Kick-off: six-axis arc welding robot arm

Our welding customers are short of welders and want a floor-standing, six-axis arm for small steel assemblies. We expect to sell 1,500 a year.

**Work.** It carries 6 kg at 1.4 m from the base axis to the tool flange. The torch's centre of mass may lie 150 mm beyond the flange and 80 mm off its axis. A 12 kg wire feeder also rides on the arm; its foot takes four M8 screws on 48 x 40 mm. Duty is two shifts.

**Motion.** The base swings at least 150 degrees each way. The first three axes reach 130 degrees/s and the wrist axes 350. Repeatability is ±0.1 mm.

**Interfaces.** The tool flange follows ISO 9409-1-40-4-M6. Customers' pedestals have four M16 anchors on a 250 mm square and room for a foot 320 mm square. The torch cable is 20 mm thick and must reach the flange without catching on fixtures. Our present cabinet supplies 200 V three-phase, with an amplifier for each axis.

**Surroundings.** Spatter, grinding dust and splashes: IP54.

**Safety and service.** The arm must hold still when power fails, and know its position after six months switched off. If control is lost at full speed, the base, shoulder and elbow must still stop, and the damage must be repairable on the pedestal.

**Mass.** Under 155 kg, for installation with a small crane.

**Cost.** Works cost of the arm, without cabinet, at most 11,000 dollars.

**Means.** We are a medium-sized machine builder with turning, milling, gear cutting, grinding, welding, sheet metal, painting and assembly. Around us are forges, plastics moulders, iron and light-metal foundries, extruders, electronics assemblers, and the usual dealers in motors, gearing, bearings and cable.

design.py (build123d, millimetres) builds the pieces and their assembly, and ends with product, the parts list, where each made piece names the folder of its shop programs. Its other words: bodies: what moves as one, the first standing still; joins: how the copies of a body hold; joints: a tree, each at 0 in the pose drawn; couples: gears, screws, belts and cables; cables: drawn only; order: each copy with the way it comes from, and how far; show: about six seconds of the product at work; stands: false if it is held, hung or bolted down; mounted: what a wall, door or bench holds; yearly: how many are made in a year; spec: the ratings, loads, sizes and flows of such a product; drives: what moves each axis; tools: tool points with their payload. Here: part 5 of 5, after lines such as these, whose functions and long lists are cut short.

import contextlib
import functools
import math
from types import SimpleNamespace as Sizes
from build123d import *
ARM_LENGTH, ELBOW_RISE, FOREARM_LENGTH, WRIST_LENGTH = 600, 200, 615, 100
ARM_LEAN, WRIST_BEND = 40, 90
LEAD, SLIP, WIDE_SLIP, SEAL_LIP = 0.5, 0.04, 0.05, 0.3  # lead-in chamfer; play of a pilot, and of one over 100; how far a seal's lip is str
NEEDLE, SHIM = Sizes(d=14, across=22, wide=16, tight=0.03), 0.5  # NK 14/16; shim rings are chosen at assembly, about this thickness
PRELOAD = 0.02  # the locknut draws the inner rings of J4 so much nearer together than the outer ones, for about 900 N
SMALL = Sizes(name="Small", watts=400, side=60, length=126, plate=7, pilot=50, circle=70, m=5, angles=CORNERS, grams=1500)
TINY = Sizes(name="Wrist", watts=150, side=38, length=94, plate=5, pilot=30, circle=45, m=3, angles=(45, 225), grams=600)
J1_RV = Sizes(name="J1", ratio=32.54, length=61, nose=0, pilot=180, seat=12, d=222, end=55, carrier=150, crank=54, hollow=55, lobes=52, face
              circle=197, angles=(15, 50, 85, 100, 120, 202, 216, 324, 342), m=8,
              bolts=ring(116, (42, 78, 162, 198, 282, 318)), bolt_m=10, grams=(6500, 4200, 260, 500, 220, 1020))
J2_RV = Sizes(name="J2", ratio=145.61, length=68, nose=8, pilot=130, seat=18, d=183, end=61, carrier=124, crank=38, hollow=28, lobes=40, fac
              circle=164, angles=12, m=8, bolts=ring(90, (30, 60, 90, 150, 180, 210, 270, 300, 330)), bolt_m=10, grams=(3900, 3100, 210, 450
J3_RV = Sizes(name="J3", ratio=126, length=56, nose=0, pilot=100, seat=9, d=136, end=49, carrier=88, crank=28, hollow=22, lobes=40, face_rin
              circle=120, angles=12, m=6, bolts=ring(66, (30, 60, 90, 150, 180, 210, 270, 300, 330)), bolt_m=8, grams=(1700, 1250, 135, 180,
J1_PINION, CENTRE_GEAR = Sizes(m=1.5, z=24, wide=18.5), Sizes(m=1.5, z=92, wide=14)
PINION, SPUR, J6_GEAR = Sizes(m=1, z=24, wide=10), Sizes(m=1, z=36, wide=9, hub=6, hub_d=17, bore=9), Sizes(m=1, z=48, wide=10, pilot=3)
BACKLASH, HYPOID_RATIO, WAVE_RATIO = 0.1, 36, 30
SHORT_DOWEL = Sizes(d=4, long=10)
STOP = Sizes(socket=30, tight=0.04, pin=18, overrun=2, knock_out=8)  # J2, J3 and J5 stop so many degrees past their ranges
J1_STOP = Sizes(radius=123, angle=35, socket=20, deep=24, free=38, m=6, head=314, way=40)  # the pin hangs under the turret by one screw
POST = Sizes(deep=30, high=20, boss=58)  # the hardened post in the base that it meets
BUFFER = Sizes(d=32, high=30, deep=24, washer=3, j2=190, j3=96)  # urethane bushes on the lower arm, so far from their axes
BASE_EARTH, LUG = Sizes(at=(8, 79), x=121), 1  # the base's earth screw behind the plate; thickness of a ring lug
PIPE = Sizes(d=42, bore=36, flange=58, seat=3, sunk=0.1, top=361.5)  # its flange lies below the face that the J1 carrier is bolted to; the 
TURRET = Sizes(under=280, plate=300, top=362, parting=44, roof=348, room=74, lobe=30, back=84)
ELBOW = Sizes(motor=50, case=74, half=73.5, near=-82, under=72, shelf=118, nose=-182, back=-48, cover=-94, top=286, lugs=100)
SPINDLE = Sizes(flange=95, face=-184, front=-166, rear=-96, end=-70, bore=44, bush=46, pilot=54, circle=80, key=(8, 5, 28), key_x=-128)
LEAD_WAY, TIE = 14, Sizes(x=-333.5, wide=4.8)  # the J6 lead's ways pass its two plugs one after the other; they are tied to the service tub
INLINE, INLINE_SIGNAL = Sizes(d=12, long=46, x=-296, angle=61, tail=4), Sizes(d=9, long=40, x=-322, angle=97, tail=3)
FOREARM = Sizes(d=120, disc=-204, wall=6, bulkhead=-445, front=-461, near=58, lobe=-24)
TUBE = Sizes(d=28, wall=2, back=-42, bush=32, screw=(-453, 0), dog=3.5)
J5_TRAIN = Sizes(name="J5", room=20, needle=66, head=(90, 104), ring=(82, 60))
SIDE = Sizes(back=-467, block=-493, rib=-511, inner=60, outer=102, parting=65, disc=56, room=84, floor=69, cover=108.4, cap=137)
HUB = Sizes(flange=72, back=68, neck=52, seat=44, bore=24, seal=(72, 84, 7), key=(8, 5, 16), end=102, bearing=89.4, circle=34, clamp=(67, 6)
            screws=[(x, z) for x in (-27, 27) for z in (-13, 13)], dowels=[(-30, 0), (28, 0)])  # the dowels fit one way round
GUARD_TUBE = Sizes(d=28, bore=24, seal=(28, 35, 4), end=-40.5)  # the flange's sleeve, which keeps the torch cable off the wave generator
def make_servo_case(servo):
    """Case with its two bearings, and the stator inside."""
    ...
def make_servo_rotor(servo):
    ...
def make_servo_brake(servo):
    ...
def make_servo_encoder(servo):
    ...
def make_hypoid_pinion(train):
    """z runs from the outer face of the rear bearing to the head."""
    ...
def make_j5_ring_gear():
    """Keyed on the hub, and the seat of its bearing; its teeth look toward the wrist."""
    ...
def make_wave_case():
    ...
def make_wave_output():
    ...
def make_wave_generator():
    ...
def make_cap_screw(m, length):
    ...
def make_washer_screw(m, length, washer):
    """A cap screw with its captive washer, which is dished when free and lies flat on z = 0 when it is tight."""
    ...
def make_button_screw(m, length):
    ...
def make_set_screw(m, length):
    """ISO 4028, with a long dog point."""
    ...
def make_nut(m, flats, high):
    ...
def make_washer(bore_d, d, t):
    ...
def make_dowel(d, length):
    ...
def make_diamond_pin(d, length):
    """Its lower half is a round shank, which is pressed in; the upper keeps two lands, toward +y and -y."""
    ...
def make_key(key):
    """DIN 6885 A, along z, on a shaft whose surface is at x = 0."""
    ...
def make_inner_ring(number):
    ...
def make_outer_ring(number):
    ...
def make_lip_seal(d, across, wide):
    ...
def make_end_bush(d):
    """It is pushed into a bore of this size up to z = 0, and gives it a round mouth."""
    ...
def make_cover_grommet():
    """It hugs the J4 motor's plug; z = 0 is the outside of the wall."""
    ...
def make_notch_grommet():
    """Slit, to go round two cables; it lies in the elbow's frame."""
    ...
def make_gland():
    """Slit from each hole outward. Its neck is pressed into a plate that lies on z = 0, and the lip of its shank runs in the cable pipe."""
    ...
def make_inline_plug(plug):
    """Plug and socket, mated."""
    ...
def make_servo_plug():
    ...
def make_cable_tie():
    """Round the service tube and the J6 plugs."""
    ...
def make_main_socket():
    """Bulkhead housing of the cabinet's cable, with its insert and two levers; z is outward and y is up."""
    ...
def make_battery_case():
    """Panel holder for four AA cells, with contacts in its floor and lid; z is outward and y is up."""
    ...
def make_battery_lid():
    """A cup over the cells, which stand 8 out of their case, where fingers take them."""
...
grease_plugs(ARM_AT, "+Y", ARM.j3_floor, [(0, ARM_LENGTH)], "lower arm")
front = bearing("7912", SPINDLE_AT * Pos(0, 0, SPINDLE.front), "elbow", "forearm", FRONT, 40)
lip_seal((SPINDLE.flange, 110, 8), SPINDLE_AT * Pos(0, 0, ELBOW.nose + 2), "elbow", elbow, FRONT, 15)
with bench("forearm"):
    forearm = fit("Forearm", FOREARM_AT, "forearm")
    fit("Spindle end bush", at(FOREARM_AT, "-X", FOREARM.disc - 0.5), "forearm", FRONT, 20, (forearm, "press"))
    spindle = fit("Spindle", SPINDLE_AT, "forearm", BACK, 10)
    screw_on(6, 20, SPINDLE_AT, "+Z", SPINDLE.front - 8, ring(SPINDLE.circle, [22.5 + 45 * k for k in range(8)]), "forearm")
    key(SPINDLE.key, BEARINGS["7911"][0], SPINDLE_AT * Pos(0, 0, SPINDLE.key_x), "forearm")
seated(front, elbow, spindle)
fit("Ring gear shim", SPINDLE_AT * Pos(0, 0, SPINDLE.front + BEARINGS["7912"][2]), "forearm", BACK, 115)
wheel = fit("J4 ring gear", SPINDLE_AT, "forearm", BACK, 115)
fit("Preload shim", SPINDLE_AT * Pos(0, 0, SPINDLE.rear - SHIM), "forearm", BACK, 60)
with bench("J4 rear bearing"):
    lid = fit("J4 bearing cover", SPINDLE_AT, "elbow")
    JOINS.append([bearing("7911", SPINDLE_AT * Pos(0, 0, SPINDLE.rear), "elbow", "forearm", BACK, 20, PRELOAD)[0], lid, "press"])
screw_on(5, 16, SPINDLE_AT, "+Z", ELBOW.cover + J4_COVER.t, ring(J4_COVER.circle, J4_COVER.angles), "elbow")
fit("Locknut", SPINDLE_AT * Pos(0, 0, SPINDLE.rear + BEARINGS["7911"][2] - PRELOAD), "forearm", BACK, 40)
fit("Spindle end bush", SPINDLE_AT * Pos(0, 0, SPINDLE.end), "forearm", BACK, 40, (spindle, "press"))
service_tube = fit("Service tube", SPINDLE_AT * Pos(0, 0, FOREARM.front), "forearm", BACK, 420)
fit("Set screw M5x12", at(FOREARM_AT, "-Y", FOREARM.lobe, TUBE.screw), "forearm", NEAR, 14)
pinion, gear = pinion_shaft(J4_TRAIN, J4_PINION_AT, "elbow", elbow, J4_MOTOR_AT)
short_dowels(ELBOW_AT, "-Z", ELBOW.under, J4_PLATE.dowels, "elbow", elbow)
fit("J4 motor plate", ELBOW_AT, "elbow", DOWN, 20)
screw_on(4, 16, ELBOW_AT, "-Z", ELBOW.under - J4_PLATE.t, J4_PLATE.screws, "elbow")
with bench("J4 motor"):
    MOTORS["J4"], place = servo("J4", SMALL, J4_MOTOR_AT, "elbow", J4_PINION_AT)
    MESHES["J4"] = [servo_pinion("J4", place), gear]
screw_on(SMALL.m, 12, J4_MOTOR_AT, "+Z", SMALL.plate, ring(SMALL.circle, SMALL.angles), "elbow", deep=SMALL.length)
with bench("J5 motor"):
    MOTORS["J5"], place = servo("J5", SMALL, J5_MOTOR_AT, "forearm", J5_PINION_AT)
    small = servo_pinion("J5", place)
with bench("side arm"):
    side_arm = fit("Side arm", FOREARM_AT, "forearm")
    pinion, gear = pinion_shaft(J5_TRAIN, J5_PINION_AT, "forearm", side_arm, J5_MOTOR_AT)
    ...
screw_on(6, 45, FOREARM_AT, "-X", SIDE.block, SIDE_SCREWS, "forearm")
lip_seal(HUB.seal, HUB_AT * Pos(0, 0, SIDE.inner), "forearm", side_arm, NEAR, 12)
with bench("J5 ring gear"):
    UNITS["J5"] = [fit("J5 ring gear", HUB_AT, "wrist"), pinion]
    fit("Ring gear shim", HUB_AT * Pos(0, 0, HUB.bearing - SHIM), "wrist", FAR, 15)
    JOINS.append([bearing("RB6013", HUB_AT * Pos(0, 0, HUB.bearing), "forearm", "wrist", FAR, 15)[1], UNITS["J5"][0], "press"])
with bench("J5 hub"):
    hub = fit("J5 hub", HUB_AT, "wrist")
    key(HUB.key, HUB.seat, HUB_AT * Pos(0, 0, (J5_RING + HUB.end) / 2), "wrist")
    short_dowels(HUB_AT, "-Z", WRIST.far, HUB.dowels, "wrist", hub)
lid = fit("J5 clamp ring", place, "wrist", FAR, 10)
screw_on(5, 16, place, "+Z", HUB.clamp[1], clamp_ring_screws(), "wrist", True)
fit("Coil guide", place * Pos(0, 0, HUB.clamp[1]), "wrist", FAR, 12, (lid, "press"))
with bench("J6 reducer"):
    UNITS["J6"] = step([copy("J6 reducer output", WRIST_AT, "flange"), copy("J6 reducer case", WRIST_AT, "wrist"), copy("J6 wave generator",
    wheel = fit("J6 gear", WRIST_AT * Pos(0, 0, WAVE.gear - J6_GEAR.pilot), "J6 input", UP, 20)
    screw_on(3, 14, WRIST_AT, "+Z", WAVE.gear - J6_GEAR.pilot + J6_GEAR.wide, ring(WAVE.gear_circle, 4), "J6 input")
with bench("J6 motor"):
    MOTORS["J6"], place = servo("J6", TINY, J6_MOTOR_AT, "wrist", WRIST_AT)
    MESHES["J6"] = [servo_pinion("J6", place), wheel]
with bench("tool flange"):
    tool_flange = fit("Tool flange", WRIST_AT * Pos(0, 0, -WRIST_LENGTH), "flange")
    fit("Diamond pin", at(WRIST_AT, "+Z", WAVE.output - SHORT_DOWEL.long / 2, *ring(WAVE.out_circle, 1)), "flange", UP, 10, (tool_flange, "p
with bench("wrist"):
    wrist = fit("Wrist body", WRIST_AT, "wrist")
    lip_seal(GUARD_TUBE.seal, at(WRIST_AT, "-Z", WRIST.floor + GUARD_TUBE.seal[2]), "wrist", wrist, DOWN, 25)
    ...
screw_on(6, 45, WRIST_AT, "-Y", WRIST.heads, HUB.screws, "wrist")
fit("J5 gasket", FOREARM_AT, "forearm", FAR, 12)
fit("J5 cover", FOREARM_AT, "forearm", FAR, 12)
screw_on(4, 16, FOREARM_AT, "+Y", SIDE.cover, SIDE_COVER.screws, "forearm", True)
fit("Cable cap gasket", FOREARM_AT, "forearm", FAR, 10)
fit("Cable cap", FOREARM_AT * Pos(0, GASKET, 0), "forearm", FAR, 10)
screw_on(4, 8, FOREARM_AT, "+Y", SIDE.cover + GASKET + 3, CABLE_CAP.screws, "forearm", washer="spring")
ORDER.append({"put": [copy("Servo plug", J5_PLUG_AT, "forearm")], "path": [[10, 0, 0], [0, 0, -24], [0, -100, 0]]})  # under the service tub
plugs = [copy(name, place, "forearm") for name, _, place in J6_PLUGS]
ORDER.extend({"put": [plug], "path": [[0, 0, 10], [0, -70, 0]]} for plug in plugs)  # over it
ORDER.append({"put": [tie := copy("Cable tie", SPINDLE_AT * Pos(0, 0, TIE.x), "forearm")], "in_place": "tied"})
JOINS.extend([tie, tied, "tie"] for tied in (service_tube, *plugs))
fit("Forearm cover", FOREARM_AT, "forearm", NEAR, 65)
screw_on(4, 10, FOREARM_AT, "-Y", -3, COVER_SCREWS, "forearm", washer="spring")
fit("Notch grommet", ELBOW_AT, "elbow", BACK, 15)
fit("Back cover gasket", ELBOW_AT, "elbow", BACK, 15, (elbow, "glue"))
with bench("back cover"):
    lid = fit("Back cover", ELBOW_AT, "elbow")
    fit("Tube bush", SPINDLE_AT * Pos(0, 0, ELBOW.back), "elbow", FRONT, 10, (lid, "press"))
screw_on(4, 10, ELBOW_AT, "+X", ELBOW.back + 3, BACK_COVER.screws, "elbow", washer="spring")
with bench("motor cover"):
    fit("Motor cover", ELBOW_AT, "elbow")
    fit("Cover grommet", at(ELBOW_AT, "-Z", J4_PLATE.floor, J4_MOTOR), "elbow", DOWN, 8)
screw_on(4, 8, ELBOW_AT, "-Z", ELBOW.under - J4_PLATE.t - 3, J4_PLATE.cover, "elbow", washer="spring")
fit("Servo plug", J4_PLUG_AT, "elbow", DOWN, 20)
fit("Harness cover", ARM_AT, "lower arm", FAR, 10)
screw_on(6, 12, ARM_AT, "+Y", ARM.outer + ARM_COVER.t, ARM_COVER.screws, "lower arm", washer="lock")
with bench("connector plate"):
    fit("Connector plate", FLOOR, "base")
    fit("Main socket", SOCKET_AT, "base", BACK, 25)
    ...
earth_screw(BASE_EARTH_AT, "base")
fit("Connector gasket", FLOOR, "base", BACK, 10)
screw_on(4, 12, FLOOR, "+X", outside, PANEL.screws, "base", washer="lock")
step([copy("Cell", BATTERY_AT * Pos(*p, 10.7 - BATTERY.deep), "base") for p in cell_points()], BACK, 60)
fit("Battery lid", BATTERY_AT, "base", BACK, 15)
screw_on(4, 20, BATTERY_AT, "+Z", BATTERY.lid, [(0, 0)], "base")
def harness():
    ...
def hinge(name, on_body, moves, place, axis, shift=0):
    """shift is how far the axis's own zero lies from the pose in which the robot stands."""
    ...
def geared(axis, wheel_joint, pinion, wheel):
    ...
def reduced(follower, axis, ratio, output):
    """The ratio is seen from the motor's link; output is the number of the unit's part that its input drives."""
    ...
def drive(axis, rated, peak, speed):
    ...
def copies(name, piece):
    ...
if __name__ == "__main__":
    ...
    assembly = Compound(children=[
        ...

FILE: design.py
        *copies("Small servo rotor", make_servo_rotor(SMALL)),  # Small servo rotor
        *copies("Servo pinion washer", make_washer(3.4, 12, 1.2)),  # Servo pinion washer
        *copies("J5 hypoid pinion", make_hypoid_pinion(J5_TRAIN)),  # J5 hypoid pinion
        *copies("Dowel", make_dowel(5, 20)),  # Dowel
        *copies("J5 ring gear", make_j5_ring_gear()),  # J5 ring gear
        *copies("J6 reducer output", make_wave_output()),  # J6 reducer output
        *copies("J6 reducer case", make_wave_case()),  # J6 reducer case
        *copies("J6 wave generator", make_wave_generator()),  # J6 wave generator
        *copies("Wrist servo case", make_servo_case(TINY)),  # Wrist servo case
        *copies("Wrist servo brake", make_servo_brake(TINY)),  # Wrist servo brake
        *copies("Wrist servo encoder", make_servo_encoder(TINY)),  # Wrist servo encoder
        *copies("Wrist servo rotor", make_servo_rotor(TINY)),  # Wrist servo rotor
        *copies("Stop post", make_dowel(J1_STOP.socket - SLIP, POST.deep + POST.high)),  # Stop post
        *copies("Short dowel", make_dowel(SHORT_DOWEL.d, SHORT_DOWEL.long)),  # Short dowel
        *copies("Diamond pin", make_diamond_pin(SHORT_DOWEL.d, SHORT_DOWEL.long)),  # Diamond pin
        *copies("Cover grommet", make_cover_grommet()),  # Cover grommet
        *copies("Main socket", make_main_socket()),  # Main socket
        *copies("Battery case", make_battery_case()),  # Battery case
        *copies("Nut M5", make_nut(5, 8, 4.7)),  # Nut M5
        *copies("Cell", make_cell()),  # Cell
        *copies("Battery lid", make_battery_lid()),  # Battery lid
        *copies("J2 buffer", make_washer(STOP.pin, BUFFER.d, BUFFER.high)),  # J2 buffer
        *copies("J3 buffer", make_washer(STOP.pin, BUFFER.d, BUFFER.high)),  # J3 buffer
        *copies("Buffer washer", make_washer(6.6, 22, BUFFER.washer)),  # Buffer washer
        *copies("Bearing 7201 outer ring", make_outer_ring("7201")),  # Bearing 7201 outer ring
        *copies("Bearing 7201 inner ring", make_inner_ring("7201")),  # Bearing 7201 inner ring
        *copies("Bearing RB6013 outer ring", make_outer_ring("RB6013")),  # Bearing RB6013 outer ring
        *copies("Bearing RB6013 inner ring", make_inner_ring("RB6013")),  # Bearing RB6013 inner ring
        *copies("Needle bearing", make_washer(NEEDLE.d, NEEDLE.across, NEEDLE.wide)),  # Needle bearing
        *copies("Pinion shim", make_washer(12.1, 18, SHIM)),  # Pinion shim
        *copies("Ring gear shim", make_washer(60.1, 68, SHIM)),  # Ring gear shim
        *copies("Preload shim", make_washer(55.1, 63, SHIM - PRELOAD)),  # Preload shim
        *copies("Spindle end bush", make_end_bush(SPINDLE.bush)),  # Spindle end bush
        *copies("Pipe end bush", make_end_bush(PIPE.bore)),  # Pipe end bush
        *copies("Lip seal 72x84x7", make_lip_seal(*HUB.seal)),  # Lip seal 72x84x7
        *copies("Lip seal 28x35x4", make_lip_seal(*GUARD_TUBE.seal)),  # Lip seal 28x35x4
        *copies("Key 8x5x16", make_key(HUB.key)),  # Key 8x5x16
        *copies("Tube bush", make_washer(TUBE.d + 0.2, TUBE.bush + SLIP, TUBE.back - ELBOW.back)),  # Tube bush
        *copies("Grommet", make_washer(6, LEAD_WAY + SEAL_LIP, FOREARM.front - SIDE.back)),  # Grommet
        *copies("Notch grommet", make_notch_grommet()),  # Notch grommet
        *copies("Gland", make_gland()),  # Gland
        *copies("Inline plug", make_inline_plug(INLINE)),  # Inline plug
        *copies("Inline signal plug", make_inline_plug(INLINE_SIGNAL)),  # Inline signal plug
        *copies("Servo plug", make_servo_plug()),  # Servo plug
        *copies("Cable tie", make_cable_tie()),  # Cable tie
        *copies("Ring lug", make_washer(5.3, 10, LUG)),  # Ring lug
        *copies("Set screw M5x12", make_set_screw(5, 12)),  # Set screw M5x12
        *copies("Button screw M3x8", make_button_screw(3, 8)),  # Button screw M3x8
        *copies("Button screw M3x10", make_button_screw(3, 10)),  # Button screw M3x10
        *copies("Screw M3x10", make_cap_screw(3, 10)),  # Screw M3x10
        *copies("Screw M3x14", make_cap_screw(3, 14)),  # Screw M3x14
        *copies("Button screw M4x6", make_button_screw(4, 6)),  # Button screw M4x6
        *copies("Button screw M4x8", make_button_screw(4, 8)),  # Button screw M4x8
        *copies("Screw M4x8", make_cap_screw(4, 8)),  # Screw M4x8
        *copies("Button screw M4x16", make_button_screw(4, 16)),  # Button screw M4x16
        *copies("Screw M4x16", make_cap_screw(4, 16)),  # Screw M4x16
        *copies("Screw M4x20", make_cap_screw(4, 20)),  # Screw M4x20
        *copies("Screw M4x25", make_cap_screw(4, 25)),  # Screw M4x25
        *copies("Screw M4x80", make_cap_screw(4, 80)),  # Screw M4x80
        *copies("Screw M5x8", make_cap_screw(5, 8)),  # Screw M5x8
        *copies("Screw M5x10", make_cap_screw(5, 10)),  # Screw M5x10
        *copies("Screw M5x12", make_cap_screw(5, 12)),  # Screw M5x12
        *copies("Button screw M5x16", make_button_screw(5, 16)),  # Button screw M5x16
        *copies("Screw M5x16", make_cap_screw(5, 16)),  # Screw M5x16
        *copies("Screw M5x25", make_cap_screw(5, 25)),  # Screw M5x25
        *copies("Button screw M6x12", make_button_screw(6, 12)),  # Button screw M6x12
        *copies("Screw M6x20", make_cap_screw(6, 20)),  # Screw M6x20
        *copies("Screw M6x35", make_cap_screw(6, 35)),  # Screw M6x35
        *copies("Screw M6x45", make_cap_screw(6, 45)),  # Screw M6x45
        *copies("Screw M6x60", make_cap_screw(6, 60)),  # Screw M6x60
        *copies("Screw M6x130", make_cap_screw(6, 130)),  # Screw M6x130
        *copies("Screw M8x10", make_cap_screw(8, 10)),  # Screw M8x10
        *copies("Screw M8x25", make_cap_screw(8, 25)),  # Screw M8x25

        *copies("Screw M8x35", make_cap_screw(8, 35)),  # Screw M8x35
        *copies("Screw M8x40", make_cap_screw(8, 40)),  # Screw M8x40
        *copies("Screw M8x45", make_cap_screw(8, 45)),  # Screw M8x45
        *copies("Screw M10x35", make_cap_screw(10, 35)),  # Screw M10x35
        *copies("Screw M10x50", make_cap_screw(10, 50)),  # Screw M10x50
        *copies("Screw M4x10 with lock washer", make_washer_screw(4, 10, "lock")),  # Screw M4x10 with lock washer
        *copies("Screw M4x12 with lock washer", make_washer_screw(4, 12, "lock")),  # Screw M4x12 with lock washer
        *copies("Screw M5x12 with lock washer", make_washer_screw(5, 12, "lock")),  # Screw M5x12 with lock washer
        *copies("Screw M5x16 with lock washer", make_washer_screw(5, 16, "lock")),  # Screw M5x16 with lock washer
        *copies("Screw M6x12 with lock washer", make_washer_screw(6, 12, "lock")),  # Screw M6x12 with lock washer
        *copies("Screw M6x16 with lock washer", make_washer_screw(6, 16, "lock")),  # Screw M6x16 with lock washer
        *copies("Screw M3x10 with spring washer", make_washer_screw(3, 10, "spring")),  # Screw M3x10 with spring washer
        *copies("Screw M4x8 with spring washer", make_washer_screw(4, 8, "spring")),  # Screw M4x8 with spring washer
        *copies("Screw M4x10 with spring washer", make_washer_screw(4, 10, "spring")),  # Screw M4x10 with spring washer
        *copies("Screw M4x12 with spring washer", make_washer_screw(4, 12, "spring")),  # Screw M4x12 with spring washer
    ])

product = {
    "name": "Six-axis arc welding robot arm",
    "yearly": 1500,
    "pieces": PIECES,  # the A356 castings are heat-treated to T6 before they are machined
    "bodies": BODIES,
    # Screws that clamp metal get threadlocker, which also seals those that reach a gear room; those of the plastic covers go in dry, on spring washers. The faces of
    # the J1 carrier, the pipe lid, the J4 bearing cover, the spindle, both motor plates, the J5 hub and the J6 reducer get flange sealant; the forearm cover, and the
    # service tube with its set screw, are bedded in a sealant that doesn't harden
    "joins": JOINS,
    # Counted from the horizontal, as the controller does, J3 covers +145/-195; against the arm, the wrist would meet the turret beyond +85.
    # The controller narrows J3 by J2, to keep the forearm off the turret and base. The J1 pin meets its post at +-171.1; the buffers of J2 and J3
    # meet their lugs, and the lug of J5 its sector, 2 degrees past each end. It is lifted by both eyes at J1 0, J2 -5 and J3 +80: its centre of mass then lies
    # 45 under the line between them, and 46 inside the edge of the foot
    "joints": [
        hinge("J1", "base", "turret", Pos(0, 0, 260), UP),
        hinge("J2", "turret", "lower arm", ARM_AT * Pos(0, 80, 0), NEAR, ARM_LEAN),
        hinge("J3", "lower arm", "elbow", ELBOW_AT * Pos(0, 95, 0), NEAR, -ARM_LEAN),
        hinge("J4", "elbow", "forearm", FOREARM_AT * Pos(-130, 0, 0), FRONT),
        hinge("J5", "forearm", "wrist", WRIST_AT * Pos(0, 80, 0), NEAR, -WRIST_BEND),
        hinge("J6", "wrist", "flange", WRIST_AT * Pos(0, 0, -78), DOWN),
        hinge("J1 input", "turret", "J1 input", Pos(0, 0, TURRET.roof), UP),
        hinge("J1 rotor", "turret", "J1 rotor", J1_MOTOR_AT * Pos(0, 0, 60), UP),
        hinge("J2 rotor", "turret", "J2 rotor", J2_MOTOR_AT * Pos(0, 0, 60), NEAR),
        hinge("J3 rotor", "elbow", "J3 rotor", J3_MOTOR_AT * Pos(0, 0, 40), NEAR),
        hinge("J4 pinion shaft", "elbow", "J4 pinion shaft", J4_PINION_AT * Pos(0, 0, 20), UP),
        hinge("J4 rotor", "elbow", "J4 rotor", J4_MOTOR_AT * Pos(0, 0, 40), UP),
        hinge("J5 pinion shaft", "forearm", "J5 pinion shaft", J5_PINION_AT * Pos(0, 0, 30), FRONT),
        hinge("J5 rotor", "forearm", "J5 rotor", J5_MOTOR_AT * Pos(0, 0, 40), FRONT),
        hinge("J6 input", "wrist", "J6 input", WRIST_AT * Pos(0, 0, -65), DOWN),
        hinge("J6 rotor", "wrist", "J6 rotor", J6_MOTOR_AT * Pos(0, 0, 30), DOWN)],
    # Each hypoid set is bought as a lapped pair and shimmed to its contact pattern; its teeth are not drawn
    "couples": [
        reduced("J1 input", "J1", -J1_RV.ratio, 6), geared("J1", "J1 input", J1_PINION, CENTRE_GEAR),
        reduced("J2 rotor", "J2", J2_RV.ratio, 1),
        reduced("J3 rotor", "J3", -J3_RV.ratio, 1),
        reduced("J4 pinion shaft", "J4", HYPOID_RATIO, 0), geared("J4", "J4 pinion shaft", PINION, SPUR),
        reduced("J5 pinion shaft", "J5", HYPOID_RATIO, 0), geared("J5", "J5 pinion shaft", PINION, SPUR),
        reduced("J6 input", "J6", -WAVE_RATIO, 0), geared("J6", "J6 input", PINION, J6_GEAR)],
    # The lesser of the reducer's rating and the motor's torque times ratio and efficiency. J1 to J4 have a grease inlet and outlet;
    # the spur gear rooms, J5 and J6 are packed at assembly. At full stretch J2 holds 450 N m with payload and feeder; its motor gives 5.7 N m,
    # or 620 at the joint. The J1 reducer's bearings allow 1764 N m of tilt, and get 1540 at J2's peak. J6 has 0.95 N m at the wave generator, whose drag is 0.35
    "drives": [drive("J1", 490, 1100, 150), drive("J2", 600, 1400, 160), drive("J3", 200, 550, 170),
               drive("J4", 40, 110, 400), drive("J5", 30, 80, 400), drive("J6", 11, 32, 520)],
    "tools": [{"on": tool_flange, "at": where(WRIST_AT, z=-WRIST_LENGTH), "payload_kg": 6}],
    # The cabinet feeds and fuses all rails but the battery's, through the main socket; its amplifiers drive the motors, and its two contactors,
    # which the stop buttons open, cut the 200 V and the 24 V, so that the brakes close.
    #   200 V three-phase, amplifier outputs 1 to 6: J1 and J2 stators 10 A (28 A peak), J3 4 A (12), J4 and J5 2.5 A (8), J6 1.4 A (4). Their plugs bear
    #     30, 14, 14 and 7 A on one pole a phase; the main socket's poles bear 16 A, and there J1 and J2 have two a phase
    #   24 V 2.5 A, brake output: the six brakes, by two cores of each motor's power cable
    #   5 V 1 A and a serial pair for each axis, encoder inputs 1 to 6: three encoder cables, and cores of the hybrid cables of J4, J5 and J6
    #   6 V 0.3 mA from the four cells, fused in their holder: the encoders' turn counters while the 5 V is off, joined to their cables at the main socket
    #   earth: the stud on the connector plate, a screw in the base and one in the lower arm, and a core of each power cable
    # In order: J1, J2 and J3 power and encoder; J4, J5 and J6; the J6 power and encoder tails before and behind their plugs; the J6 motor's own lead; air;
    # the two sleeves; battery; earth of plate, base and arm; the leads inside the J1, J2 and J3 motors. The harness is threaded with its plugs on: the
    # main socket's inserts go down the pipe, the J5 and J6 plugs through the spindle before the service tube, and the J6 motor's through the hub.
    # Its ties are left out, but for the one that holds the J6 plugs to the service tube
    "cables": harness(),
    "order": ORDER,  # the harness is threaded as the joints are built, before the covers go on
    "show": [{"move": {"J1": -35, "J2": 55, "J3": 0, "J5": -40}, "seconds": 1.4},
             {"move": {"J1": -30, "J2": 72, "J3": -45, "J4": 25, "J5": -30, "J6": -90}, "seconds": 0.8},
             {"move": {"J1": 30, "J2": 72, "J3": -45, "J4": -25, "J5": -30, "J6": 290}, "seconds": 2.2, "steady": True},
             {"move": {"J1": 50, "J2": 35, "J3": -55, "J4": -90, "J5": -120, "J6": 120}, "seconds": 1},
             {"move": {"J1": 0, "J2": 0, "J3": 0, "J4": 0, "J5": 0, "J6": 0}, "seconds": 1.2}],
    "stands": False,
    "mounted": ["Base-1"],
    "spec": {"grams": 138000, "volts": 200, "ip": 54,
             "mates": [[tool_flange, "PCD 40"], ["Base-1", "holes 250"]],
             "loads": [{"on": tool_flange, "newtons": 59, "way": DOWN}, {"on": elbow, "newtons": 118, "way": DOWN}]},
}
